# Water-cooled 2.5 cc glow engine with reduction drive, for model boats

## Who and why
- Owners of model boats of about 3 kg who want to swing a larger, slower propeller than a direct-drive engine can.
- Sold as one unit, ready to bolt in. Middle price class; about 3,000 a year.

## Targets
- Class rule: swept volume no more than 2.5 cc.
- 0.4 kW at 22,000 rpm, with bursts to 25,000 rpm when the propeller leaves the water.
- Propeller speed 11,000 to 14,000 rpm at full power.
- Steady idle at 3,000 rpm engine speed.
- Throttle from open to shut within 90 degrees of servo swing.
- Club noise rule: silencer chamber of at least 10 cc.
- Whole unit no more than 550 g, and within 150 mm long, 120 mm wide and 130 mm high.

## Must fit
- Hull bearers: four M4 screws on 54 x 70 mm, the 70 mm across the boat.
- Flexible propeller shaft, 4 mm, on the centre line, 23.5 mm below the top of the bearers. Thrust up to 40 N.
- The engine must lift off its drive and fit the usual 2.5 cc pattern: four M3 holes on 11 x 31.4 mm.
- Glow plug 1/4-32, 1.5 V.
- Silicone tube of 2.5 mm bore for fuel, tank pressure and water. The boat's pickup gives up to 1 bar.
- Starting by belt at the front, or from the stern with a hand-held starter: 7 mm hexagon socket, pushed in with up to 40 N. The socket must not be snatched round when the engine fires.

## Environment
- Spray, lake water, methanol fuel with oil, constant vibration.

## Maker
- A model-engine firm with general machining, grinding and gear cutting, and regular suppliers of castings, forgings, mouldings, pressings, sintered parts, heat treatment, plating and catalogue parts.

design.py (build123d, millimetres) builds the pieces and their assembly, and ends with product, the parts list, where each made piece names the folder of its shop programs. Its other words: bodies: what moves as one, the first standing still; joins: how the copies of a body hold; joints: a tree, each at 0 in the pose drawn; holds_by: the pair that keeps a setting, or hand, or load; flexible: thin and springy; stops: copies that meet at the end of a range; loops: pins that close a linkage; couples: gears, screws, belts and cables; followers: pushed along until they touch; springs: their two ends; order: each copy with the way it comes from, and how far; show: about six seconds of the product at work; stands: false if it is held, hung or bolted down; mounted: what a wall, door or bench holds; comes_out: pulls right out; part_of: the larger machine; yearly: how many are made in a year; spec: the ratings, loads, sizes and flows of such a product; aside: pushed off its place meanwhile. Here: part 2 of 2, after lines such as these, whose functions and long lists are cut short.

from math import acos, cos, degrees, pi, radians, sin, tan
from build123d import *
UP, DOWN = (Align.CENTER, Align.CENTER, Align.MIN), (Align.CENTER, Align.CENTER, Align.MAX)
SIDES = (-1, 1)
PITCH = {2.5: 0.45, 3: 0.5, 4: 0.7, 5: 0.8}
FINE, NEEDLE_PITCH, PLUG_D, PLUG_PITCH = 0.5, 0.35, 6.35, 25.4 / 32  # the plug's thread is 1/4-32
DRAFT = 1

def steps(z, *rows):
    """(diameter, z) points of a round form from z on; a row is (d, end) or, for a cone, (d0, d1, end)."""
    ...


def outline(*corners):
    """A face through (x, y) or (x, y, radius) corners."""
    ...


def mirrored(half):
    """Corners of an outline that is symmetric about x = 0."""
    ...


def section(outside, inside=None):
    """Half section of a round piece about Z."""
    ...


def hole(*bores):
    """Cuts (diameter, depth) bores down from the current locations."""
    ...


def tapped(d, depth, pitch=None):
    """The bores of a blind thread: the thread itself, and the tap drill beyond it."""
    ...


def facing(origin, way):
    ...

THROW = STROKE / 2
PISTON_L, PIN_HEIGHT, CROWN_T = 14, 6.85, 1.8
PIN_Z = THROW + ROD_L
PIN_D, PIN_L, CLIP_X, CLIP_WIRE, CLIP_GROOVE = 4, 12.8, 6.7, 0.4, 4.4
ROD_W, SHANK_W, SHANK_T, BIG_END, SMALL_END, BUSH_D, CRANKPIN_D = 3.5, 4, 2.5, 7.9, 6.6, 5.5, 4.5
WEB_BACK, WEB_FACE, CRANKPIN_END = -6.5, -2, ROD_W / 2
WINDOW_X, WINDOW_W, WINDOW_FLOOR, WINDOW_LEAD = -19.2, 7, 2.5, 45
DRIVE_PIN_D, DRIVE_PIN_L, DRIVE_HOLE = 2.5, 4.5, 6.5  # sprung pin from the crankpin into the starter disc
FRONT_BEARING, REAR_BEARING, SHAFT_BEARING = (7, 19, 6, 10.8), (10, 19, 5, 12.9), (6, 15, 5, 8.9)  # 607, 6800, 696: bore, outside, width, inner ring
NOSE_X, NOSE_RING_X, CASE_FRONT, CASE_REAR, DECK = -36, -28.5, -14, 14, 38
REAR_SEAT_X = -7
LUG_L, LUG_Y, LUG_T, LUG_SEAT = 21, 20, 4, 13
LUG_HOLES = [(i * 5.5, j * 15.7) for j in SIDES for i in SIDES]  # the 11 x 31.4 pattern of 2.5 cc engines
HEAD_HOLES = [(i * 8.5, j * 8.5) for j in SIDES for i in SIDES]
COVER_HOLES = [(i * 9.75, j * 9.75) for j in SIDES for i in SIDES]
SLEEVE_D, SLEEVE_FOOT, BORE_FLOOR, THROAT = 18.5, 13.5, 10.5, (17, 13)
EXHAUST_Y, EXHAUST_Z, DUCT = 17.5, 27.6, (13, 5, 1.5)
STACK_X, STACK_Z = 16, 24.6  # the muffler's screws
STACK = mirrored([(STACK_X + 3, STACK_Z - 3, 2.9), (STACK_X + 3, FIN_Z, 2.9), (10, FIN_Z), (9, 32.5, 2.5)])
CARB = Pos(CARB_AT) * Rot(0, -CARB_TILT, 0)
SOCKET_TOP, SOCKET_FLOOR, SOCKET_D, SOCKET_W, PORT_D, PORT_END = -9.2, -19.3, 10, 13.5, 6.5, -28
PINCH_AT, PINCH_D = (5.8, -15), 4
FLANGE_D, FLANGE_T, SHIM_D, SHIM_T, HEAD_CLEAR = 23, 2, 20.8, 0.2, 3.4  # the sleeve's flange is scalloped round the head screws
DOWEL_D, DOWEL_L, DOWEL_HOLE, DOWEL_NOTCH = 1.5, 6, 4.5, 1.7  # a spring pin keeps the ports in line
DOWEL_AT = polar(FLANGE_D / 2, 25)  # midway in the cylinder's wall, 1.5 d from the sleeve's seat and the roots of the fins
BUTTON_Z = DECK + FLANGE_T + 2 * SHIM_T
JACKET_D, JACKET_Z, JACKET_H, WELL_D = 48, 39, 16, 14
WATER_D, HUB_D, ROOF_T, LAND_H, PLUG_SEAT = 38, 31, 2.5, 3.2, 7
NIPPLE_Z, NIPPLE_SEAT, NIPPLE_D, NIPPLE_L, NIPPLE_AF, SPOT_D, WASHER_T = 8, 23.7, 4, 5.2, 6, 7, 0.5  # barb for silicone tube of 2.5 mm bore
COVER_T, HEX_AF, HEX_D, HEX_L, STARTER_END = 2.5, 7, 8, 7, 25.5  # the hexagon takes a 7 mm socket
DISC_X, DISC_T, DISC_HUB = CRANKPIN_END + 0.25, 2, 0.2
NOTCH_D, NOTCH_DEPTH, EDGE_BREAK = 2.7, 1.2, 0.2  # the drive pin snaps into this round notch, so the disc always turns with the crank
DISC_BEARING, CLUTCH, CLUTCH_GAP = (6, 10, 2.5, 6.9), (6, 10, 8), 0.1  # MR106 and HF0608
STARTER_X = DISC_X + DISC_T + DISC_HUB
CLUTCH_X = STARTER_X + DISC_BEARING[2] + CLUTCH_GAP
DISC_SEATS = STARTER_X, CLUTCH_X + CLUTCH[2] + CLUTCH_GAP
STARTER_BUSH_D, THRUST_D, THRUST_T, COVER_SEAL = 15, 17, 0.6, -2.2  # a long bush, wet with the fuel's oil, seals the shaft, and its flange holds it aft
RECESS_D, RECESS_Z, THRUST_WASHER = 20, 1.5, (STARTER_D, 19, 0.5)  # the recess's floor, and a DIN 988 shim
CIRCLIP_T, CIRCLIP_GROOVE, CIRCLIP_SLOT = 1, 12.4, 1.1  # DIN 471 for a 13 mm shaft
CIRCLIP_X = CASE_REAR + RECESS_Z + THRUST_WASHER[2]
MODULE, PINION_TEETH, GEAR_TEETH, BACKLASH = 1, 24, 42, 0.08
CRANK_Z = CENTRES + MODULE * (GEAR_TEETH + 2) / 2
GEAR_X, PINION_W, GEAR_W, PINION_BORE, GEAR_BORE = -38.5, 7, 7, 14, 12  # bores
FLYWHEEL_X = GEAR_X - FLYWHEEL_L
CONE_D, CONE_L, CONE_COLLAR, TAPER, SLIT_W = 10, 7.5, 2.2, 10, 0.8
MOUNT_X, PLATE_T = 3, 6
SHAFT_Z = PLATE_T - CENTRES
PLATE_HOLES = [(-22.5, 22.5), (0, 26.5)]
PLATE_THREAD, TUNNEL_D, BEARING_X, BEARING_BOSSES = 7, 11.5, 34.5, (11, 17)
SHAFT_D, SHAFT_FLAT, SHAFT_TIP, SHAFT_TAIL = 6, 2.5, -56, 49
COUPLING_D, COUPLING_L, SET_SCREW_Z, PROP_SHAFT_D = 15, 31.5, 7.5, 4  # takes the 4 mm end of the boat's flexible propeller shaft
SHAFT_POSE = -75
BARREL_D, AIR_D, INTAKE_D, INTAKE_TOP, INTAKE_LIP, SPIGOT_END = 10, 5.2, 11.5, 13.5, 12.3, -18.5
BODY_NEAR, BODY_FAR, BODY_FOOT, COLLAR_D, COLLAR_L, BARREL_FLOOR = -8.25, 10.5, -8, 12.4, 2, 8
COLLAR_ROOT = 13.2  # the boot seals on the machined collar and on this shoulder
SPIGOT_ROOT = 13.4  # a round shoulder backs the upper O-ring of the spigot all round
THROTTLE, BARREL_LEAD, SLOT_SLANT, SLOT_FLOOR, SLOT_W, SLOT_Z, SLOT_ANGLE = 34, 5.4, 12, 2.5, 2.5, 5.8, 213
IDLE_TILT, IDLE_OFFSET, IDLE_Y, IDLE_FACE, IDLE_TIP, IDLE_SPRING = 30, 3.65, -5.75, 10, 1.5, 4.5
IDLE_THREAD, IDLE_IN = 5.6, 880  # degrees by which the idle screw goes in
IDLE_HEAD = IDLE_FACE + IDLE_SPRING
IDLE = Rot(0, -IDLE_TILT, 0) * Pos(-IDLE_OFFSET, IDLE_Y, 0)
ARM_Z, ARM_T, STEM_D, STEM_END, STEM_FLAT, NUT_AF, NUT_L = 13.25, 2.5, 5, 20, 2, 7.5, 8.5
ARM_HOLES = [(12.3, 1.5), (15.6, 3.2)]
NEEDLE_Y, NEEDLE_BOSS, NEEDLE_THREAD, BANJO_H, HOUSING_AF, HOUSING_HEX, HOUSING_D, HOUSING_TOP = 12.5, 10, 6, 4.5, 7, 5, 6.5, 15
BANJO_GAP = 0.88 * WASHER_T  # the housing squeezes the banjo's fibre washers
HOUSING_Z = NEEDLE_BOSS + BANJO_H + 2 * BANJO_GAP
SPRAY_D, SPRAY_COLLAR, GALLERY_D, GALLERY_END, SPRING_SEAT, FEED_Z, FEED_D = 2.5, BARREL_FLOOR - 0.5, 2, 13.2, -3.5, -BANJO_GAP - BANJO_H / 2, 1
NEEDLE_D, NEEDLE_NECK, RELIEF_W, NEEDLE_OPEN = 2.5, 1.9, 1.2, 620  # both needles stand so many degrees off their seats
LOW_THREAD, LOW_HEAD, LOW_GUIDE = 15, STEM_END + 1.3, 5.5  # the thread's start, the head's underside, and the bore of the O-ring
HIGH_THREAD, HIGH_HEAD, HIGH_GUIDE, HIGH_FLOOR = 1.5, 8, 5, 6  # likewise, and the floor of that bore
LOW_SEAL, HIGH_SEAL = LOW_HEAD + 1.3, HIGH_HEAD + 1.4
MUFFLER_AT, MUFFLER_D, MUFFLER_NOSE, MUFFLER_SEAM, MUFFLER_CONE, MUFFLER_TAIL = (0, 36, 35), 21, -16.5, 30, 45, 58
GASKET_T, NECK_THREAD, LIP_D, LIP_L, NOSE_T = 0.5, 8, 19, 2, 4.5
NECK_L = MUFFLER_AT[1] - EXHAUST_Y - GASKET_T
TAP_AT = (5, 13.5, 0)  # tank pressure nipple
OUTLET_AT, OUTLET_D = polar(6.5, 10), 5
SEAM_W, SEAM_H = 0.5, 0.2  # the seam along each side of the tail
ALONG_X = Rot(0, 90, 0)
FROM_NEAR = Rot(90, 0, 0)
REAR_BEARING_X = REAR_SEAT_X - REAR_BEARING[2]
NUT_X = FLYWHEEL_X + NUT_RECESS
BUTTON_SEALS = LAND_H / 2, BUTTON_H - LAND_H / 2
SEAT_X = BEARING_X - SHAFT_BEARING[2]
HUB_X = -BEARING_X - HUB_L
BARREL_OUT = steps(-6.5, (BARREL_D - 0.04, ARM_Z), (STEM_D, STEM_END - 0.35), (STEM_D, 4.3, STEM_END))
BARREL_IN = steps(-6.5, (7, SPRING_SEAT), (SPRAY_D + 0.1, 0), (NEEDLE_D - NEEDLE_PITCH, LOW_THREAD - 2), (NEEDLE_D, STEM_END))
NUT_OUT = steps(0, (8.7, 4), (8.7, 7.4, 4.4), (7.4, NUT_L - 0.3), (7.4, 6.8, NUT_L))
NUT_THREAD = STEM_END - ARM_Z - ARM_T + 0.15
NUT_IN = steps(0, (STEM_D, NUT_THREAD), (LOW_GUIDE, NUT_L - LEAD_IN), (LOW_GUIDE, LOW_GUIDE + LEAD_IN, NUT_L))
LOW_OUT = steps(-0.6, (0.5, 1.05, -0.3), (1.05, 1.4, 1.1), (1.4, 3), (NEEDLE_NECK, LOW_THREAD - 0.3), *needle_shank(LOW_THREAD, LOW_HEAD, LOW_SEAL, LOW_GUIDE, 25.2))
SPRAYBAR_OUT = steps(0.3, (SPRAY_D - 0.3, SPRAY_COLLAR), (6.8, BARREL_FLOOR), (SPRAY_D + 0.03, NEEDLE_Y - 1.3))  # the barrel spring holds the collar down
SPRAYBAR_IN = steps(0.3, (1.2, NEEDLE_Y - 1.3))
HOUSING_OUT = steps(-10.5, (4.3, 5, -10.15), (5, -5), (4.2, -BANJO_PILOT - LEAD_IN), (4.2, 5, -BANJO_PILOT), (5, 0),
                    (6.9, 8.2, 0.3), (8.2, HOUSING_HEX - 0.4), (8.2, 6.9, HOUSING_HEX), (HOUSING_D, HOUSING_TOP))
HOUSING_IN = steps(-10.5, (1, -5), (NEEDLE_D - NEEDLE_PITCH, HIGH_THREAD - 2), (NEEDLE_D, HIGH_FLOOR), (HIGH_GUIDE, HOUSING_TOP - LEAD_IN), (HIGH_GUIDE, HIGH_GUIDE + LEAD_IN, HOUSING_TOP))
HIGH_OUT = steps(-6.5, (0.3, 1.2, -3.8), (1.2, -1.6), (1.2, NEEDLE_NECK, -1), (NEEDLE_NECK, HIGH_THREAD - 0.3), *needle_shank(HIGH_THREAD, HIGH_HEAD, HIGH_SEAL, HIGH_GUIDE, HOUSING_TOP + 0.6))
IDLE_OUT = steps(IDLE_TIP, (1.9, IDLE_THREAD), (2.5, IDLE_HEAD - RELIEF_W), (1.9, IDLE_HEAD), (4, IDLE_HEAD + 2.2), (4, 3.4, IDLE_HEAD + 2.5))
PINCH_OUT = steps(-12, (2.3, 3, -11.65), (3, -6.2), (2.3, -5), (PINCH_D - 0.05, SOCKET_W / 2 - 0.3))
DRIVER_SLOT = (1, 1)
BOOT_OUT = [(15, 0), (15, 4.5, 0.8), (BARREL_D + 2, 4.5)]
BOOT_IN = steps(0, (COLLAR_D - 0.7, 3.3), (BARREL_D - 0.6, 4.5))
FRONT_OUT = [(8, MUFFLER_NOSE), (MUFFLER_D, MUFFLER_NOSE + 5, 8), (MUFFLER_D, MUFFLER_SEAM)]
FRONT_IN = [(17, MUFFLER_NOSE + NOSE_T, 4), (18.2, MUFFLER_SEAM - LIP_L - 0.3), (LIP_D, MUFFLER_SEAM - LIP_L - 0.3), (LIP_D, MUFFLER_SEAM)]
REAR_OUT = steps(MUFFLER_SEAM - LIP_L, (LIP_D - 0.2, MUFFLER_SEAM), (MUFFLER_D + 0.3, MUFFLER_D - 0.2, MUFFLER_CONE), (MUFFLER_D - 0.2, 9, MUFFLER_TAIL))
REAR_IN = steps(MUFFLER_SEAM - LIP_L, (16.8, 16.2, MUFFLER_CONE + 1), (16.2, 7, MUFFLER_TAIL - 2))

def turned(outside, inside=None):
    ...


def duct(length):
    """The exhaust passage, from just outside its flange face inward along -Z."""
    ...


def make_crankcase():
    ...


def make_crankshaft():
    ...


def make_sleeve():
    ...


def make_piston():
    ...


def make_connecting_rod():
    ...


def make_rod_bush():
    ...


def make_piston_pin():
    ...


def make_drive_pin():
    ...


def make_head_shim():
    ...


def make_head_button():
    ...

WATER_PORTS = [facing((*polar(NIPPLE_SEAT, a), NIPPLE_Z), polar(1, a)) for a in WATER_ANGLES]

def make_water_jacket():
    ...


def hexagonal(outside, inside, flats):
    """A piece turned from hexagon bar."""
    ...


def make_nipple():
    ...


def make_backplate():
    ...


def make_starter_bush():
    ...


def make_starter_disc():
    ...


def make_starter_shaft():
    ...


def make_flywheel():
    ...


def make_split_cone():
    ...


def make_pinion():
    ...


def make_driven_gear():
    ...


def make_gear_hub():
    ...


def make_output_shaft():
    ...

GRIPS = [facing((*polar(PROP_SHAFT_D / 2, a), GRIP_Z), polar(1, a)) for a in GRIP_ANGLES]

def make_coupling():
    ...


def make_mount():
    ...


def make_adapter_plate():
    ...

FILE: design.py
def carb_body(stock=0):
    """The carburetor's outside, parted at x = 0."""
    lug = [(IDLE * Pos(x, 0, z)).position for x, z in ((2.5, IDLE_FACE), (-2.7, IDLE_FACE), (-2.7, 0))]
    with BuildPart() as body:
        with BuildSketch(Plane.XZ.offset(-BODY_NEAR)):
            add(outline((0, BODY_FOOT - 0.3), (7, BODY_FOOT - 0.2, 1.5), (7, 6.8, 1), (0, 7.2), (-7, 6.8, 1), (-7, BODY_FOOT - 0.2, 4)))
        extrude(amount=BODY_NEAR - BODY_FAR)
        with BuildSketch(Plane.XZ.offset(-BODY_NEAR)):
            add(outline((0, lug[0].Z + 0.2), *[(p.X, p.Z) for p in lug], (0, 0)))
        extrude(amount=2 * (BODY_NEAR - IDLE_Y))
        with BuildSketch():
            add(outline(*mirrored([(0, BODY_NEAR), (12, BODY_NEAR + 0.3), (12, BODY_FAR - 0.3), (0, BODY_FAR)])))
        extrude(amount=12, both=True, mode=Mode.INTERSECT)
        with Locations(FROM_NEAR):
            Cylinder(COLLAR_ROOT / 2, -BODY_NEAR, align=UP)
            Cylinder(COLLAR_D / 2 + stock, COLLAR_L - BODY_NEAR, align=UP)
        revolve(section(steps(0, (INTAKE_D, INTAKE_TOP - 2), (INTAKE_D, INTAKE_LIP, INTAKE_TOP - 1), (INTAKE_LIP, INTAKE_TOP))), Axis.Z)
        Cylinder(SOCKET_D / 2 - 0.02 + stock, stock - SPIGOT_END, align=DOWN)
        revolve(section(steps(BODY_FOOT - 0.4, (SOCKET_D, SPIGOT_ROOT, BODY_FOOT - 0.2), (SPIGOT_ROOT, 0))), Axis.Z)
        with Locations((0, NEEDLE_Y)):
            add(turned([(8.6, -3.5, 3), (8.6, NEEDLE_BOSS + stock)]))
    return body.part


THROAT_IN = steps(SPIGOT_END, (PORT_D, AIR_D, -6), (AIR_D, 6), (AIR_D, INTAKE_D - 2, INTAKE_TOP))


def make_carburetor_body():
    with BuildPart() as body:
        add(carb_body())
        revolve(section(THROAT_IN), Axis.Z, mode=Mode.SUBTRACT)
        with Locations((0, 0, BODY_FOOT)):
            add(turned(steps(-1, (SOCKET_D + 16, 0)), steps(-1, (SOCKET_D - 0.04, 0))), mode=Mode.SUBTRACT)
        with Locations(Pos(0, BODY_NEAR - COLLAR_L, 0) * FROM_NEAR):
            hole((BARREL_D, BARREL_FLOOR - BODY_NEAR + COLLAR_L), (SPRAY_D, GALLERY_END - BODY_NEAR + COLLAR_L))
        with Locations((0, NEEDLE_Y, NEEDLE_BOSS)):
            hole(*tapped(5, NEEDLE_THREAD, FINE), (GALLERY_D, NEEDLE_BOSS))
        with Locations(IDLE * Pos(0, 0, IDLE_FACE)):
            hole((2.5, IDLE_FACE - 1))
    return body.part

SLOT = Rot(0, 0, SLOT_ANGLE) * Pos(SLOT_FLOOR, 0, SLOT_Z) * Rot(SLOT_SLANT, 0, 0)


def make_barrel():
    with BuildPart() as barrel:
        revolve(section(BARREL_OUT, BARREL_IN), Axis.Z)
        with Locations(FROM_NEAR):
            Cylinder(AIR_D / 2, BARREL_D, mode=Mode.SUBTRACT)
        with Locations(SLOT):
            Box(3, BARREL_D + 2, SLOT_W, align=(Align.MIN, Align.CENTER, Align.CENTER), mode=Mode.SUBTRACT)
        with Locations(*[(0, j * (STEM_FLAT + 1), ARM_Z) for j in SIDES]):
            Box(STEM_D, 2, STEM_END - ARM_Z, align=UP, mode=Mode.SUBTRACT)
    return barrel.part


def make_throttle_arm():
    with BuildPart() as arm:
        with BuildSketch():
            Circle(6.3)
            with Locations((ARM_HOLES[1][0] / 2, 0)):
                SlotCenterToCenter(ARM_HOLES[1][0], 5.2)
            with BuildSketch(mode=Mode.SUBTRACT):
                Circle(STEM_D / 2 + 0.05)
                Rectangle(2 * STEM_FLAT + 0.1, 2 * STEM_D, mode=Mode.INTERSECT)
            for x, d in ARM_HOLES:
                with Locations((x, 0)):
                    Circle(d / 2, mode=Mode.SUBTRACT)
        extrude(amount=ARM_T)
    return arm.part


def make_boot():
    return turned(BOOT_OUT, BOOT_IN)


def make_arm_nut():
    return hexagonal(NUT_OUT, NUT_IN, NUT_AF)


def slotted(outside):
    """A turned piece with a screwdriver slot in its head."""
    with BuildPart() as piece:
        revolve(section(outside), Axis.Z)
        with Locations((0, 0, outside[-1][1])):
            Box(10, *DRIVER_SLOT, align=DOWN, mode=Mode.SUBTRACT)
    return piece.part


def make_low_needle():
    return slotted(LOW_OUT)


def make_high_needle():
    return slotted(HIGH_OUT)


def make_idle_screw():
    return slotted(IDLE_OUT)


def make_spraybar():
    return turned(SPRAYBAR_OUT, SPRAYBAR_IN)


def make_needle_housing():
    with BuildPart() as housing:
        add(hexagonal(HOUSING_OUT, HOUSING_IN, HOUSING_AF))
        with Locations(Pos(0, 0, FEED_Z) * FROM_NEAR):
            Cylinder(FEED_D / 2, 6, mode=Mode.SUBTRACT)
    return housing.part


BANJO_D, BANJO_BORE, BANJO_TUBE = 10, 5.2, steps(3, (3.4, 8), (3.4, 4.1, 8.2), (4.1, 3, 11))
BANJO_IN = steps(0, (1.4, 1.8, 11))


def make_banjo():
    with BuildPart() as banjo:
        revolve(section([(BANJO_D - 0.4, -BANJO_H / 2), (BANJO_D, 0), (BANJO_D - 0.4, BANJO_H / 2)]), Axis.Z)
        revolve(ALONG_X * section(BANJO_TUBE), Axis.X)
        revolve(section([(BANJO_BORE + 0.1, -BANJO_H / 2), (BANJO_BORE, 0), (BANJO_BORE + 0.1, BANJO_H / 2)]), Axis.Z, mode=Mode.SUBTRACT)
        revolve(ALONG_X * section(BANJO_IN), Axis.X, mode=Mode.SUBTRACT)
    return banjo.part


def make_pinch_bolt():
    with BuildPart() as bolt:
        revolve(section(PINCH_OUT), Axis.Z)
        with Locations(Pos(-PINCH_AT[0] - 0.02, 0, 0) * FROM_NEAR):
            Cylinder(SOCKET_D / 2, 10, mode=Mode.SUBTRACT)
    return bolt.part


NECK = Pos(0, -NECK_L, -MUFFLER_AT[2])
NECK_DUCT = NECK * Pos(0, 0, EXHAUST_Z) * FROM_NEAR


def muffler_body(stock=0):
    """The front shell's outside, parted at y = 0."""
    with BuildPart() as shell:
        revolve(ALONG_X * section(FRONT_OUT), Axis.X)
        with BuildSketch(Plane.XZ):
            with Locations((0, -MUFFLER_AT[2])):
                add(outline(*STACK))
        extrude(amount=NECK_L + stock, taper=DRAFT)
        with BuildSketch(Plane.XZ):
            with Locations((TAP_AT[0], TAP_AT[2])):
                Circle(4.4)
        extrude(amount=-TAP_AT[1], taper=2)
    return shell.part


def make_muffler_front():
    with BuildPart() as shell:
        add(muffler_body())
        revolve(ALONG_X * section(FRONT_IN), Axis.X, mode=Mode.SUBTRACT)
        add(NECK_DUCT * duct(NECK_L - 1), mode=Mode.SUBTRACT)
        with Locations(facing((MUFFLER_NOSE, 0, 0), (-1, 0, 0))):
            hole((3, NOSE_T))
        with Locations(*[NECK * Pos(i * STACK_X, 0, STACK_Z) * FROM_NEAR for i in SIDES]):
            hole(*tapped(2.5, NECK_THREAD))
        with Locations(facing(TAP_AT, (0, 1, 0))):
            hole((NIPPLE_D, 6))
    return shell.part


def rear_body():
    with BuildPart() as shell:
        revolve(section(REAR_OUT), Axis.Z)
        with BuildSketch(Plane.XY.offset(MUFFLER_CONE)):
            with Locations(OUTLET_AT):
                Circle(3.85)
        extrude(amount=MUFFLER_TAIL - 1 - MUFFLER_CONE, taper=DRAFT)
        with BuildSketch(Plane.XZ):
            add(outline(*mirrored([(d / 2 + SEAM_H, z) for d, z in REAR_OUT[2:]])))
        extrude(amount=SEAM_W / 2, both=True)
    return shell.part


def make_muffler_rear():
    with BuildPart() as shell:
        add(rear_body())
        revolve(section(REAR_IN), Axis.Z, mode=Mode.SUBTRACT)
        with Locations((0, 0, MUFFLER_TAIL)):
            hole((3.2, 4))
        with Locations((*OUTLET_AT, MUFFLER_CONE)):
            Cone(OUTLET_D / 2 - 0.6, OUTLET_D / 2, MUFFLER_TAIL - MUFFLER_CONE, align=UP, mode=Mode.SUBTRACT)
    return shell.part


def make_exhaust_gasket():
    with BuildPart() as gasket:
        with BuildSketch():
            with Locations((0, -STACK_Z)):
                add(outline(*STACK))
            with Locations((0, EXHAUST_Z - STACK_Z)):
                RectangleRounded(*DUCT, mode=Mode.SUBTRACT)
            with Locations(*[(i * STACK_X, 0) for i in SIDES]):
                Circle(2.7 / 2, mode=Mode.SUBTRACT)
        extrude(amount=GASKET_T)
    return gasket.part


# Springs: wire, outside, active coils, free length, fitted length
SPRINGS = {"Barrel spring": (0.5, 6.5, 2, 8, SPRAY_COLLAR + SPRING_SEAT), "Idle spring": (0.6, 4, 2.5, 5.6, IDLE_SPRING),
           "Drive spring": (0.25, 2.3, 5, 4.5, DRIVE_HOLE - DRIVE_PIN_L + DISC_X + NOTCH_DEPTH - CRANKPIN_END)}


def ring(inside, outside, height):
    return turned(steps(0, (outside, height)), steps(0, (inside, height)))


def make_spring(name):
    wire, outside, _, _, fitted = SPRINGS[name]
    return ring(outside - 2 * wire, outside, fitted)


# Bought parts
def socket_screw(d, length):
    with BuildPart() as screw:
        head = {2.5: 4.5, 3: 5.5}[d]
        revolve(section(steps(-length, (0.76 * d, d, 0.12 * d - length), (d, 0), (head, 0.9 * d), (head, 0.91 * head, d))), Axis.Z)
        with BuildSketch(Plane.XY.offset(d)):
            RegularPolygon((d - 0.5) / 2, 6, major_radius=False)
        extrude(amount=-0.55 * d, mode=Mode.SUBTRACT)
    return screw.part


def keyed(outside, flats, depth):
    """A screw with a hexagon socket in its top face at z = 0."""
    with BuildPart() as screw:
        revolve(section(outside), Axis.Z)
        with BuildSketch():
            RegularPolygon(flats / 2, 6, major_radius=False)
        extrude(amount=-depth, mode=Mode.SUBTRACT)
    return screw.part


def nut(d, flats, height):
    corners, edge = 1.16 * flats, 0.06 * flats
    return hexagonal(steps(0, (flats - 0.02, corners, edge), (corners, height - edge), (corners, flats - 0.02, height)), steps(0, (d, height)), flats)


def lock_nut(d, flats, hexagon, height):
    with BuildPart() as piece:
        add(nut(d, flats, hexagon))
        revolve(section(steps(hexagon, (0.95 * flats, 0.8 * flats, height)), steps(hexagon, (d, height))), Axis.Z)
    return piece.part


def o_ring(bore, cord=1):
    return Solid.make_torus((bore + cord) / 2, cord / 2)


def inner_ring(bore, outside, width, land):
    return ring(bore, land, width)


def outer_ring(bore, outside, width, land):
    return turned(steps(0, (outside, width)), steps(0, (outside - 2.5, 0.3), (land + 0.2, width - 0.3), (outside - 2.5, width)))


def glow_plug():
    with BuildPart() as plug:
        add(hexagonal(steps(0, (9.3, 2.6), (9.3, 7.9, 3)), None, 8))
        revolve(section(steps(-5.5, (PLUG_D, 0), (6, 4.5), (4, 6.5), (2, 9), (3, 9.8), (1.8, 10.5), (2.6, 11.2), (2.6, 1.2, 12))), Axis.Z)
        with Locations((0, 0, -3)):
            hole((3, 2.5))
    return plug.part


def spring_pin(d, length):
    with BuildPart() as pin:
        revolve(section(steps(0, (d - 0.3, d, 0.3), (d, length - 0.3), (d, d - 0.3, length)), steps(0, (0.6 * d, length))), Axis.Z, revolution_arc=345)
    return pin.part


def wire_clip():
    with BuildPart() as clip:
        with BuildSketch(Plane.XZ):
            with Locations(((CLIP_GROOVE - CLIP_WIRE) / 2, 0)):
                Circle(CLIP_WIRE / 2)
        revolve(axis=Axis.Z, revolution_arc=290)
    return clip.part


def circlip():
    with BuildPart() as clip:
        with BuildSketch():
            with Locations((0.5, 0)):
                Circle(CIRCLIP_GROOVE / 2 + 1.5)
            with PolarLocations(CIRCLIP_GROOVE / 2 + 1.7, 2, start_angle=163, angular_range=34, endpoint=True):
                Circle(1.7)
                Circle(0.85, mode=Mode.SUBTRACT)
            Circle(CIRCLIP_GROOVE / 2, mode=Mode.SUBTRACT)
            Rectangle(CIRCLIP_GROOVE, 1.5, align=(Align.MAX, Align.CENTER), mode=Mode.SUBTRACT)
        extrude(amount=CIRCLIP_T)
    return clip.part


ENGINE = Pos(0, 0, CRANK_Z)
AFT = ENGINE * ALONG_X * Rot(0, 0, 180)  # z along the crankshaft, x toward the crankpin
FLAT = AFT * Rot(0, 0, -WINDOW_LEAD)
BACK = ENGINE * Pos(CASE_REAR, 0, 0) * ALONG_X * Rot(0, 0, 90)
MOUNT = ENGINE * Pos(MOUNT_X, 0, -PLATE_T)
OUTPUT = MOUNT * Pos(0, 0, SHAFT_Z) * ALONG_X * Rot(0, 0, 180)
SHAFT = OUTPUT * Rot(0, 0, SHAFT_POSE)
THROAT_AT = ENGINE * CARB
BARREL = THROAT_AT * Rot(0, THROTTLE, 0) * FROM_NEAR
NEEDLE = THROAT_AT * Pos(0, NEEDLE_Y, HOUSING_Z)
IDLE_SCREW = THROAT_AT * IDLE
PINCH = THROAT_AT * Pos(PINCH_AT[0], 0, PINCH_AT[1]) * FROM_NEAR
MUFFLER = ENGINE * Pos(MUFFLER_AT)
JACKET = ENGINE * Pos(0, 0, JACKET_Z)
NIPPLES = [*[JACKET * port for port in WATER_PORTS], MUFFLER * facing(TAP_AT, (0, 1, 0))]


def at(z):
    return Pos(0, 0, z)


if __name__ == "__main__":
    shim, plate, nipple, clip = make_head_shim(), make_adapter_plate(), make_nipple(), wire_clip()
    m3_nut, m5_nut = nut(3, 5.5, 2.4), nut(5, 8, 4.7)
    cover_screw = keyed(steps(-8, (2, 2.5, -7.75), (2.5, -1.55), (2.5, 5.6, 0)), 1.5, 1.1)
    assembly = Compound(children=[
        ENGINE * make_crankcase(),  # Crankcase-1
        AFT * at(NOSE_X) * outer_ring(*FRONT_BEARING),  # Front bearing outer-1
        AFT * at(NOSE_X) * inner_ring(*FRONT_BEARING),  # Front bearing inner-1
        AFT * at(REAR_BEARING_X) * outer_ring(*REAR_BEARING),  # Rear bearing outer-1
        AFT * at(REAR_BEARING_X) * inner_ring(*REAR_BEARING),  # Rear bearing inner-1
        AFT * make_crankshaft(),  # Crankshaft-1
        AFT * Pos(THROW, 0, 0) * make_connecting_rod(),  # Connecting rod-1
        AFT * Pos(THROW, 0, -ROD_W / 2) * make_rod_bush(),  # Rod bush-1
        ENGINE * at(PIN_Z - PIN_HEIGHT) * make_piston(),  # Piston-1
        AFT * Pos(PIN_Z, 0, -PIN_L / 2) * make_piston_pin(),  # Piston pin-1
        *[AFT * Pos(PIN_Z, 0, i * CLIP_X) * clip for i in SIDES],  # Pin clip
        ENGINE * Pos(*DOWEL_AT, DECK - DOWEL_HOLE) * spring_pin(DOWEL_D, DOWEL_L),  # Sleeve dowel-1
        ENGINE * at(SLEEVE_FOOT) * make_sleeve(),  # Sleeve-1
        *[ENGINE * at(DECK + FLANGE_T + i * SHIM_T) * shim for i in range(2)],  # Head shim
        ENGINE * at(BUTTON_Z) * make_head_button(),  # Head button-1
        ENGINE * at(BUTTON_Z + BUTTON_SEALS[0]) * o_ring(36),  # Lower water seal-1
        ENGINE * at(BUTTON_Z + BUTTON_SEALS[1]) * o_ring(29),  # Upper water seal-1
        JACKET * make_water_jacket(),  # Water jacket-1
        *[JACKET * Pos(x, y, JACKET_H) * socket_screw(3, 22) for x, y in HEAD_HOLES],  # Head screw
        ENGINE * at(BUTTON_Z + PLUG_SEAT) * ring(6.4, 9, WASHER_T),  # Plug washer-1
        ENGINE * at(BUTTON_Z + PLUG_SEAT + WASHER_T) * glow_plug(),  # Glow plug-1
        *[place * ring(4.1, 6.5, WASHER_T) for place in NIPPLES],  # Nipple washer
        *[place * at(WASHER_T) * nipple for place in NIPPLES],  # Nipple
        AFT * Pos(THROW, 0, CRANKPIN_END - DRIVE_HOLE) * make_spring("Drive spring"),  # Drive spring-1
        AFT * Pos(THROW, 0, DISC_X + NOTCH_DEPTH - DRIVE_PIN_L) * make_drive_pin(),  # Drive pin-1
        AFT * at(DISC_X) * make_starter_disc(),  # Starter disc-1

        *[AFT * at(x) * outer_ring(*DISC_BEARING) for x in DISC_SEATS],  # Disc bearing outer
        *[AFT * at(x) * inner_ring(*DISC_BEARING) for x in DISC_SEATS],  # Disc bearing inner
        AFT * at(CLUTCH_X) * ring(*CLUTCH),  # Starter clutch-1
        AFT * at(STARTER_X) * make_starter_shaft(),  # Starter shaft-1
        BACK * at(RECESS_Z) * ring(*THRUST_WASHER),  # Thrust washer-1
        AFT * at(CIRCLIP_X) * circlip(),  # Starter circlip-1
        BACK * make_backplate(),  # Backplate-1
        BACK * make_starter_bush(),  # Starter bush-1
        BACK * at(COVER_SEAL) * o_ring(20),  # Backplate seal-1
        *[BACK * Pos(x, y, COVER_T) * cover_screw for x, y in COVER_HOLES],  # Backplate screw
        AFT * at(NOSE_X - CONE_L) * make_split_cone(),  # Split cone-1
        FLAT * at(FLYWHEEL_X) * make_flywheel(),  # Flywheel-1
        AFT * at(GEAR_X - PINION_W) * make_pinion(),  # Pinion-1
        AFT * at(NUT_X - 1) * ring(5.3, 10, 1),  # Flywheel washer-1
        AFT * at(NUT_X - 1 - 4.7) * m5_nut,  # Flywheel nut-1
        THROAT_AT * make_carburetor_body(),  # Carburetor body-1
        THROAT_AT * at((BODY_FOOT + SOCKET_TOP) / 2) * o_ring(10, 1.5),  # Upper spigot seal-1

        THROAT_AT * at((SPIGOT_END + SOCKET_FLOOR) / 2) * o_ring(7.5),  # Lower spigot seal-1
        PINCH * make_pinch_bolt(),  # Pinch bolt-1
        PINCH * at(-SOCKET_W / 2) * Rot(180, 0, 0) * lock_nut(3, 5.5, 2.4, 4),  # Pinch nut-1
        THROAT_AT * Rot(-90, 0, 0) * make_spraybar(),  # Spraybar-1
        BARREL * at(-SPRAY_COLLAR) * make_spring("Barrel spring"),  # Barrel spring-1
        BARREL * make_barrel(),  # Barrel-1
        BARREL * at(-BODY_NEAR) * make_boot(),  # Boot-1
        BARREL * at(ARM_Z) * Rot(0, 0, -90) * make_throttle_arm(),  # Throttle arm-1
        BARREL * at(ARM_Z + ARM_T) * make_arm_nut(),  # Arm nut-1
        BARREL * Rot(0, 0, 55) * make_low_needle(),  # Low needle-1
        BARREL * at(LOW_SEAL) * o_ring(4),  # Low needle seal-1
        IDLE_SCREW * make_idle_screw(),  # Idle screw-1
        IDLE_SCREW * at(IDLE_FACE) * make_spring("Idle spring"),  # Idle spring-1
        *[NEEDLE * at(FEED_Z + (i * (BANJO_H + BANJO_GAP) - WASHER_T) / 2) * ring(5.1, 8, WASHER_T) for i in SIDES],  # Banjo washer
        NEEDLE * at(FEED_Z) * Rot(0, 0, 90) * make_banjo(),  # Banjo-1
        NEEDLE * make_needle_housing(),  # Needle housing-1
        NEEDLE * Rot(0, 0, 90) * make_high_needle(),  # High needle-1
        NEEDLE * at(HIGH_SEAL) * o_ring(3.5),  # High needle seal-1
        ENGINE * Pos(0, EXHAUST_Y + GASKET_T, STACK_Z) * FROM_NEAR * make_exhaust_gasket(),  # Exhaust gasket-1
        MUFFLER * make_muffler_front(),  # Muffler front-1
        MUFFLER * ALONG_X * Rot(0, 0, 90) * make_muffler_rear(),  # Muffler rear-1
        MUFFLER * Pos(MUFFLER_NOSE, 0, 0) * Rot(0, -90, 0) * turned(steps(-80, (3, 0))),  # Muffler bolt-1
        MUFFLER * ALONG_X * at(MUFFLER_TAIL) * ring(3.2, 7, WASHER_T),  # Muffler washer-1
        MUFFLER * ALONG_X * at(MUFFLER_TAIL + WASHER_T) * m3_nut,  # Muffler nut-1
        *[ENGINE * Pos(i * STACK_X, 0, STACK_Z) * FROM_NEAR * socket_screw(2.5, 25) for i in SIDES],  # Muffler screw
        MOUNT * make_mount(),  # Mount-1
        MOUNT * at(PLATE_T) * Rot(180, 0, 0) * plate,  # Adapter plate-1
        MOUNT * plate,  # Adapter plate-2
        *[MOUNT * Pos(x, j * y, PLATE_T) * socket_screw(3, 12) for j in SIDES for x, y in PLATE_HOLES],  # Plate screw
        *[ENGINE * Pos(x, y, -PLATE_T) * Rot(180, 0, 0) * socket_screw(3, 16) for x, y in LUG_HOLES],  # Lug screw
        *[ENGINE * Pos(x, y, LUG_T) * m3_nut for x, y in LUG_HOLES],  # Lug nut
        *[OUTPUT * at(x) * outer_ring(*SHAFT_BEARING) for x in (-BEARING_X, SEAT_X)],  # Shaft bearing outer
        *[OUTPUT * at(x) * inner_ring(*SHAFT_BEARING) for x in (-BEARING_X, SEAT_X)],  # Shaft bearing inner
        SHAFT * make_output_shaft(),  # Output shaft-1
        SHAFT * at(HUB_X) * make_gear_hub(),  # Gear hub-1
        OUTPUT * at(HUB_X) * Rot(0, 0, 180 / GEAR_TEETH) * make_driven_gear(),  # Driven gear-1
        SHAFT * at(HUB_X - 1) * ring(5.3, 15, 1),  # Gear washer-1
        SHAFT * at(HUB_X - 1) * Rot(180, 0, 0) * lock_nut(5, 8, 4.7, 6.2),  # Gear nut-1
        SHAFT * at(BEARING_X) * make_coupling(),  # Coupling-1
        SHAFT * Pos(SHAFT_FLAT + 5, 0, BEARING_X + SET_SCREW_Z) * ALONG_X * keyed(steps(-5, (3.1, 4, -4.5), (4, 0)), 2, 2),  # Set screw-1
        *[SHAFT * at(BEARING_X) * place * at(5) * keyed(steps(-5, (2.3, 3, -4.65), (3, 0)), 1.5, 2) for place in GRIPS],  # Grip screw
    ])

AL, CAST, BRASS, STEEL, CASE_STEEL = "aluminium 6061-T6", "aluminium A380", "brass C360", "free-cutting steel 11SMnPb30", "case-hardening steel 16MnCr5"
STAINLESS, BLACK = "stainless steel 303", "blackened steel"


def thread(male, d, pitch, start, end):
    """A thread between two points, or two heights on the piece's axis."""
    start, end = (p if isinstance(p, tuple) else (0, 0, p) for p in (start, end))
    return {"male": male, "d": d, "pitch": pitch, "from": start, "to": end}


def along(place, start, end):
    return tuple((place * at(start)).position), tuple((place * at(end)).position)


MADE = {
    "Crankcase": (CAST, "cast aluminium"), "Crankshaft": (CASE_STEEL, "steel"), "Connecting rod": ("aluminium 7075-T6", "aluminium"),
    "Rod bush": ("phosphor bronze", "bronze"), "Piston": (CAST, "aluminium"), "Piston pin": (CASE_STEEL, "steel"), "Sleeve": (BRASS, "chrome"),
    "Head shim": ("copper", "copper"), "Head button": (AL, "aluminium"), "Water jacket": (AL, "#0a7f96 anodised aluminium"),
    "Nipple": (BRASS, "brass"), "Drive spring": ("spring steel", "steel"), "Drive pin": ("steel C45", "steel"),
    "Starter shaft": ("stainless steel 420", "stainless steel"), "Starter bush": ("phosphor bronze", "bronze"), "Backplate": (CAST, "cast aluminium"),
    "Split cone": (STEEL, BLACK), "Flywheel": (STEEL, "nickel"), "Pinion": (CASE_STEEL, "nickel"), "Carburetor body": (CAST, "aluminium"),
    "Pinch bolt": (STEEL, BLACK), "Spraybar": (BRASS, "brass"), "Barrel spring": ("stainless steel 304", "stainless steel"), "Barrel": (STAINLESS, "stainless steel"),
    "Boot": ("silicone", "black rubber"), "Throttle arm": ("PA6-GF30", "black plastic"), "Arm nut": (BRASS, "brass"),
    "Low needle": (BRASS, "brass"), "Idle screw": ("alloy steel 42CrMo4", BLACK), "Idle spring": ("spring steel", BLACK), "Banjo": ("PA6-GF30", "black plastic"),
    "Needle housing": (BRASS, "brass"), "High needle": (BRASS, "brass"), "Exhaust gasket": ("copper", "copper"),
    "Muffler front": (CAST, "cast aluminium"), "Muffler rear": (CAST, "cast aluminium"), "Mount": (CAST, "cast aluminium"),
    "Adapter plate": (AL, "aluminium"), "Output shaft": (STAINLESS, "stainless steel"), "Gear hub": (AL, "aluminium"),
    "Driven gear": ("phenolic laminate", "#a09a62 plastic"), "Coupling": ("aluminium 7075-T6", "aluminium"), "Starter disc": (CASE_STEEL, "steel"),
}
THREADS = {
    "Nipple": [thread(True, NIPPLE_D, FINE, -NIPPLE_L, -1.2)],
    "Water jacket": [thread(False, NIPPLE_D, FINE, *along(port, 0, WASHER_T - NIPPLE_L)) for port in WATER_PORTS],
    "Muffler front": [thread(False, NIPPLE_D, FINE, *along(facing(TAP_AT, (0, 1, 0)), 0, WASHER_T - NIPPLE_L)), thread(False, 3, PITCH[3], *along(ALONG_X, MUFFLER_NOSE, MUFFLER_NOSE + NOSE_T))],
    "Carburetor body": [thread(False, 5, FINE, *along(Pos(0, NEEDLE_Y, NEEDLE_BOSS), 0, -NEEDLE_THREAD)), thread(False, 2.5, PITCH[2.5], *along(IDLE, IDLE_FACE, 4))],
    "Idle screw": [thread(True, 2.5, PITCH[2.5], IDLE_THREAD, IDLE_HEAD - RELIEF_W)],
    "Needle housing": [thread(True, 5, FINE, -10.5, -5), thread(False, NEEDLE_D, NEEDLE_PITCH, HIGH_THREAD - 2, HIGH_FLOOR)],
    "High needle": [thread(True, NEEDLE_D, NEEDLE_PITCH, HIGH_THREAD, HIGH_HEAD - RELIEF_W)],
    "Barrel": [thread(True, STEM_D, FINE, ARM_Z + 2, STEM_END), thread(False, NEEDLE_D, NEEDLE_PITCH, LOW_THREAD - 2, STEM_END)],
    "Arm nut": [thread(False, STEM_D, FINE, 0, NUT_THREAD)],
    "Low needle": [thread(True, NEEDLE_D, NEEDLE_PITCH, LOW_THREAD, LOW_HEAD - RELIEF_W)],
}
SEALS = {"Lower water seal": "36x1", "Upper water seal": "29x1", "Backplate seal": "20x1", "Upper spigot seal": "10x1.5",
         "Lower spigot seal": "7.5x1", "Low needle seal": "4x1", "High needle seal": "3.5x1"}
X, Y, Z = (1, 0, 0), (0, 1, 0), (0, 0, 1)


def point(place):
    return tuple(place.position)


def way(place, sign=1):
    """The direction of a place's z axis."""
    return tuple(place.z_axis.direction * sign)


def put(names, direction=None, travel=30):
    """A step of assembly; a name without a number means the first copy."""
    step = {"put": [n if n[0] == "@" or n[-1].isdigit() else n + "-1" for n in names.split(", ")]}
    return step if direction is None else {**step, "from": direction, "travel": travel}


def copies(name, count):
    return ", ".join(f"{name}-{i + 1}" for i in range(count))


def stretched(name):
    return {**put(name), "in_place": "opened"}


FORE, NEAR, BELOW = (-1, 0, 0), (0, -1, 0), (0, 0, -1)
BEARINGS = {"Front bearing": 607, "Rear bearing": 6800, "Shaft bearing": 696}  # all C3; the front one sealed, and those in the mount sealed and stainless

product = {
    "name": "Marine glow engine, 2.5 cc, on a reduction mount",
    "yearly": 3000,
    "pieces": {
        **{name: {"folder": name.lower().replace(" ", "_"), "material": material, "finish": finish, **({"threads": THREADS[name]} if name in THREADS else {})}
           for name, (material, finish) in MADE.items()},
        **{name: {"bought": f"ORING {size} silicone", "material": "silicone", "finish": "black rubber"} for name, size in SEALS.items()},
        **{f"{name} {side}": {"bought": f"BEARING {number}"} for name, number in BEARINGS.items() for side in ("inner", "outer")},
        **{f"Disc bearing {side}": {"bought": "open ball bearing MR106 C3, 6 x 10 x 2.5", "material": "bearing steel", "finish": "steel"} for side in ("inner", "outer")},
        "Starter clutch": {"bought": "one-way roller clutch HF0608, 6 x 10 x 8, 0.9 N m", "material": "bearing steel", "finish": "steel"},
        "Thrust washer": {"bought": "shim washer DIN 988, 13 x 19 x 0.5", "material": "stainless steel", "finish": "stainless steel"},
        "Starter circlip": {"bought": "circlip DIN 471, 13 x 1", "material": "stainless spring steel", "finish": "stainless steel", "flexible": True},
        "Pin clip": {"bought": "round wire circlip for a 4 mm bore, wire 0.4", "material": "spring steel", "finish": "steel", "flexible": True},
        "Glow plug": {"bought": "glow plug 1/4-32 long reach, 1.5 V 3 A", "material": "steel", "finish": "nickel", "grams": 3,
                      "threads": [thread(True, PLUG_D, PLUG_PITCH, 0, -5.5)]},
        "Plug washer": {"bought": "copper sealing washer 6.4 x 9 x 0.5", "material": "copper", "finish": "copper"},
        "Nipple washer": {"bought": "aluminium sealing washer 4.1 x 6.5 x 0.5", "material": "aluminium", "finish": "aluminium"},
        "Banjo washer": {"bought": "vulcanised fibre sealing washer 5.1 x 8 x 0.5", "material": "vulcanised fibre", "finish": "black plastic"},
        "Sleeve dowel": {"bought": "slotted spring pin ISO 8752, 1.5 x 6", "material": "stainless spring steel", "finish": "stainless steel"},
        "Head screw": {"bought": "ISO4762 M3x22", "finish": BLACK},
        "Backplate screw": {"bought": "ISO10642 M2.5x8", "finish": BLACK},
        "Flywheel washer": {"bought": "ISO7089 M5"},
        "Flywheel nut": {"bought": "ISO4032 M5"},
        "Pinch nut": {"bought": "ISO10511 M3"},
        "Muffler bolt": {"bought": "ROD M3x80", "material": "stainless steel A2", "finish": "stainless steel"},
        "Muffler washer": {"bought": "DIN137 M3", "finish": BLACK},
        "Muffler nut": {"bought": "ISO4032 M3"},
        "Muffler screw": {"bought": "ISO4762 M2.5x25", "finish": BLACK},
        "Plate screw": {"bought": "ISO4762 M3x12", "finish": BLACK},
        "Lug screw": {"bought": "ISO4762 M3x16", "finish": "zinc steel"},
        "Lug nut": {"bought": "ISO4032 M3"},
        "Gear washer": {"bought": "large washer ISO 7093, 5.3 x 15 x 1", "material": "steel", "finish": "zinc steel"},
        "Gear nut": {"bought": "ISO7040 M5"},
        "Set screw": {"bought": "ISO4026 M4x5", "finish": BLACK},
        "Grip screw": {"bought": "ISO4026 M3x5", "finish": BLACK},
    },
    "bodies": {
        "frame": ["Crankcase-1"],
        "crank": put("Crankshaft, Front bearing inner, Rear bearing inner, Split cone, Flywheel, Pinion, Flywheel washer, Flywheel nut, Drive spring, "
                     "Starter disc, Disc bearing inner-1, Disc bearing inner-2")["put"],
        "drive pin": ["Drive pin-1"],
        "starter": put("Starter shaft, Disc bearing outer-1, Disc bearing outer-2, Starter clutch, Starter circlip")["put"],
        "rod": ["Connecting rod-1", "Rod bush-1"],
        "piston": ["Piston-1", "Piston pin-1", "Pin clip-1", "Pin clip-2"],  # the pin floats
        "output": put("Output shaft, Shaft bearing inner-1, Shaft bearing inner-2, Gear hub, Driven gear, Gear washer, Gear nut, Coupling, Set screw, Grip screw-1, Grip screw-2")["put"],
        "barrel": ["Barrel-1", "Throttle arm-1", "Arm nut-1"],
        "low needle": ["Low needle-1", "Low needle seal-1"],
        "idle screw": ["Idle screw-1"],
        "needle": ["High needle-1", "High needle seal-1"],
    },
    # Screws and nuts without a spring washer or nylon insert are set with thread locker, which no join names
    "joins": [
        *[[f"{end} bearing outer-1", "Crankcase-1", "press"] for end in ("Front", "Rear")],
        *[[f"Shaft bearing inner-{i}", "Output shaft-1", "press"] for i in (1, 2)],
        ["Starter bush-1", "Backplate-1", "press"],
        *[[name, "Starter shaft-1", "press"] for name in ("Disc bearing outer-1", "Disc bearing outer-2", "Starter clutch-1")],
        ["Sleeve dowel-1", "Crankcase-1", "press"],  # sprung into its drilled hole, and shut in by the head
        ["Rod bush-1", "Connecting rod-1", "press"],
        ["Pinion-1", "Flywheel-1", "press"],  # on a knurl
        ["Driven gear-1", "Gear hub-1", "press"],  # on a knurl
        ["Spraybar-1", "Carburetor body-1", "press"],
        ["Boot-1", "Carburetor body-1", "press"],  # stretched over the collar
    ],
    "joints": [
        {"name": "crank", "type": "hinge", "on": "frame", "moves": "crank", "at": point(ENGINE), "axis": FORE},
        {"name": "big end", "type": "hinge", "on": "crank", "moves": "rod", "at": point(ENGINE * at(THROW)), "axis": X},
        {"name": "piston", "type": "slide", "on": "frame", "moves": "piston", "at": point(ENGINE * at(PIN_Z)), "axis": Z},
        {"name": "starter", "type": "hinge", "on": "frame", "moves": "starter", "at": point(ENGINE), "axis": FORE},
        # The pin gives way while the disc is fitted, and snaps into the notch on the first turn
        {"name": "drive pin", "type": "slide", "on": "crank", "moves": "drive pin", "at": point(ENGINE * at(THROW)), "axis": X, "range": [-NOTCH_DEPTH, 0]},
        {"name": "output", "type": "hinge", "on": "frame", "moves": "output", "at": point(OUTPUT), "axis": FORE},
        # A slanted groove on the idle screw's tip gives the lead, and the boat's servo is the hand that holds the arm
        {"name": "throttle", "type": "screw", "on": "frame", "moves": "barrel", "at": point(BARREL), "axis": Y, "pitch": BARREL_LEAD,
         "range": [-THROTTLE, THROTTLE], "holds_by": "hand"},
        {"name": "mixture", "type": "screw", "on": "frame", "moves": "needle", "at": point(NEEDLE), "axis": way(NEEDLE), "pitch": NEEDLE_PITCH,
         "range": [-NEEDLE_OPEN, 4600], "comes_out": True, "holds_by": ["High needle seal-1", "Needle housing-1"]},
        {"name": "idle mixture", "type": "screw", "on": "barrel", "moves": "low needle", "at": point(BARREL), "axis": way(BARREL), "pitch": NEEDLE_PITCH,
         "range": [-NEEDLE_OPEN, 5200], "comes_out": True, "holds_by": ["Low needle seal-1", "Arm nut-1"]},
        # As drawn the throttle shuts right off, and two thirds of a turn in gives idle; beyond its range the screw comes out and frees the barrel
        {"name": "idle speed", "type": "screw", "on": "frame", "moves": "idle screw", "at": point(IDLE_SCREW), "axis": way(IDLE_SCREW), "pitch": PITCH[2.5],
         "range": [-IDLE_IN, 720], "holds_by": ["Idle spring-1", "Idle screw-1"]},
    ],
    "stops": [{"joint": "throttle", "at": i * THROTTLE, "between": ["Barrel-1", "Idle screw-1"]} for i in SIDES]
             + [{"joint": "mixture", "at": -NEEDLE_OPEN, "between": ["High needle-1", "Needle housing-1"]},
                {"joint": "idle mixture", "at": -NEEDLE_OPEN, "between": ["Low needle-1", "Spraybar-1"]},
                {"joint": "idle speed", "at": -IDLE_IN, "between": ["Idle screw-1", "Barrel-1"]}],
    "loops": [{"between": ["rod", "piston"], "at": point(ENGINE * at(PIN_Z)), "axis": X}],
    "couples": [{"follows": "output", "drive": "crank", "ratio": -PINION_TEETH / GEAR_TEETH, "between": ["Driven gear-1", "Pinion-1"]}],
    "followers": [{"joint": "drive pin", "between": ["Drive pin-1", "Starter disc-1"], "toward": 1}],
    "springs": [{"copy": "Drive spring-1", "from": ["crank", point(AFT * Pos(THROW, 0, CRANKPIN_END - DRIVE_HOLE))],
                 "to": ["drive pin", point(AFT * Pos(THROW, 0, DISC_X + NOTCH_DEPTH - DRIVE_PIN_L))]},
                {"copy": "Barrel spring-1", "from": ["frame", point(BARREL * at(-SPRAY_COLLAR))], "to": ["barrel", point(BARREL * at(SPRING_SEAT))]},
                {"copy": "Idle spring-1", "from": ["frame", point(IDLE_SCREW * at(IDLE_FACE))], "to": ["idle screw", point(IDLE_SCREW * at(IDLE_HEAD))]}],

    "order": [
        {"group": "engine", "steps": [
            {"group": "case", "steps": [
                put("Crankcase"), put("Sleeve dowel", Z), put("Front bearing outer, Front bearing inner", FORE),
                put("Rear bearing outer, Rear bearing inner", X), put("Crankshaft", X, 85)]},
            {"group": "rod", "steps": [put("Connecting rod"), put("Rod bush", X)]},
            put("Piston"), put("@rod", BELOW), put("Piston pin", X), stretched("Pin clip-1"), stretched("Pin clip-2"),
            # Piston and rod are lowered into the case and slid aft to pass the end of the crankpin; here the case moves instead
            {"put": ["@case"], "path": [[-1.62, 0, 0], [0, 0, -45]], "aside": {"Connecting rod-1": [1.93, 0, 0], "Rod bush-1": [1.93, 0, 0]}},
            put("Sleeve", Z), put("Head shim-1", Z), put("Head shim-2", Z),
            {"group": "head", "steps": [put("Head button"), stretched("Lower water seal"), stretched("Upper water seal"), put("Water jacket", Z)]},
            put("@head", Z), put(copies("Head screw", 4), Z),
            put("Drive spring", X), put("Drive pin", X),
            put("Starter disc", X),
            {"group": "backplate", "steps": [
                put("Backplate"), put("Starter bush", FORE), stretched("Backplate seal"),
                {"group": "starter", "steps": [put("Starter shaft"), put("Disc bearing outer-2, Disc bearing inner-2", FORE), put("Starter clutch", FORE),
                                               put("Disc bearing outer-1, Disc bearing inner-1", FORE)]},
                put("@starter", FORE), put("Thrust washer", X), stretched("Starter circlip")]},
            put("@backplate", X), put(copies("Backplate screw", 4), X),
            {"group": "carburetor", "steps": [
                put("Carburetor body"), put("Spraybar", NEAR), put("Barrel spring", NEAR), put("Barrel", NEAR),
                put("Idle spring", way(IDLE_SCREW)), put("Idle screw", way(IDLE_SCREW)),
                put("Boot", NEAR), put("Throttle arm", NEAR), put("Arm nut", NEAR),
                {"group": "low needle", "steps": [put("Low needle"), stretched("Low needle seal")]},
                put("@low needle", NEAR),
                *[put(name, way(CARB)) for name in ("Banjo washer-1", "Banjo", "Banjo washer-2", "Needle housing")],
                {"group": "high needle", "steps": [put("High needle"), stretched("High needle seal")]},
                put("@high needle", way(CARB)), put("Upper spigot seal", way(CARB, -1))]},
            put("Lower spigot seal", way(CARB)), put("Pinch bolt", NEAR), put("@carburetor", way(CARB)), put("Pinch nut", Y),
            put("Split cone", FORE),
            {"group": "flywheel", "steps": [put("Flywheel"), put("Pinion", X)]},
            put("@flywheel", FORE), put("Flywheel washer", FORE), put("Flywheel nut", FORE),
            *[put(f"Lug nut-{i + 1}", Y if y > 0 else NEAR, 15) for i, (_, y) in enumerate(LUG_HOLES)],
            put(copies("Adapter plate", 2), BELOW), put(copies("Lug screw", 4), BELOW)]},
        put("Mount"),
        {"group": "shaft", "steps": [put("Output shaft"), put("Shaft bearing outer-2, Shaft bearing inner-2", X)]},
        put("@shaft", X, 95),
        put("Shaft bearing outer-1, Shaft bearing inner-1", FORE),
        {"group": "gear", "steps": [put("Gear hub"), put("Driven gear", FORE)]},
        put("@gear", FORE), put("Gear washer", FORE), put("Gear nut", FORE),
        put("Coupling", X), put("Set screw", way(SHAFT * ALONG_X), 10),
        *[put(f"Grip screw-{i + 1}", way(SHAFT * place), 10) for i, place in enumerate(GRIPS)],
        put("@engine", Z, 40), put(copies("Plate screw", 4), Z, 13),
        {"group": "muffler", "steps": [put("Muffler front"), put("Muffler bolt", X, 50), put("Muffler rear", X, 40), put("Muffler washer", X), put("Muffler nut", X)]},
        put("Exhaust gasket", Y), put("@muffler", Y), put(copies("Muffler screw", 2), NEAR),
        *[put(f"{name}-{i + 1}", way(place), 6) for i, place in enumerate(NIPPLES) for name in ("Nipple washer", "Nipple")],
        put("Plug washer", Z), put("Glow plug", Z),
    ],

    "show": [{"move": {"mixture": 180}, "seconds": 0.6}, {"move": {"throttle": THROTTLE - 6}, "seconds": 0.5},
             {"move": {"starter": 720, "crank": 720}, "seconds": 2, "steady": True}, {"move": {"throttle": -THROTTLE}, "seconds": 0.6},
             {"move": {"crank": 2880}, "seconds": 2.5, "steady": True}],
    "spec": {
        "grams": 550, "volts": 1.5,
        "mates": [["Mount-1", "holes 54 x 70"]],
        "loads": [{"joint": "crank", "newton_metres": 0.2}, {"joint": "throttle", "newtons": 25}, {"on": "Coupling-1", "newtons": 40, "way": FORE},
                  {"on": "Starter shaft-1", "newtons": 40, "way": FORE}, {"in": "Water jacket-1", "bar": 1}],
        # The gas pushes the piston, and reaches the crank through the rod
        "work": [{"drive": "crank", "by": "fluid", "out": "output", "travel": 360 * PINION_TEETH / GEAR_TEETH}],
        "flows": [
            {"of": "water", "bar": 1, "in": point(NIPPLES[0] * at(9)), "out": point(NIPPLES[1] * at(9)), "bore": 2},
            {"of": "air", "bar": 0.1, "in": point(THROAT_AT * at(7)), "out": point(THROAT_AT * at(-12)),
             "open": {"throttle": -THROTTLE}, "shut": {"throttle": THROTTLE}, "bore": 3},
            {"of": "methanol", "bar": 0.1, "in": point(NEEDLE * Pos(0, 9, FEED_Z)), "out": point(THROAT_AT * at(-12)),
             "open": {"throttle": -THROTTLE, "mixture": 1080}, "shut": {"mixture": -NEEDLE_OPEN}, "bore": 0.3},
            # Intake through the crank's window, then transfer and exhaust past the piston
            {"of": "air", "bar": 0.5, "in": point(THROAT_AT * at(-15)), "out": point(ENGINE), "open": {"crank": -WINDOW_LEAD}, "shut": {"crank": 120}, "bore": 3},
            {"of": "air", "bar": 0.5, "in": point(AFT * at(REAR_SEAT_X)), "out": point(MUFFLER * ALONG_X * Rot(0, 0, 90) * Pos(*OUTLET_AT, MUFFLER_TAIL - 3)),
             "open": {"crank": 180}, "shut": {"crank": 60}, "bore": 1.5},
        ],
    },
    "stands": False, "mounted": ["Mount-1"], "part_of": "model boat",
}
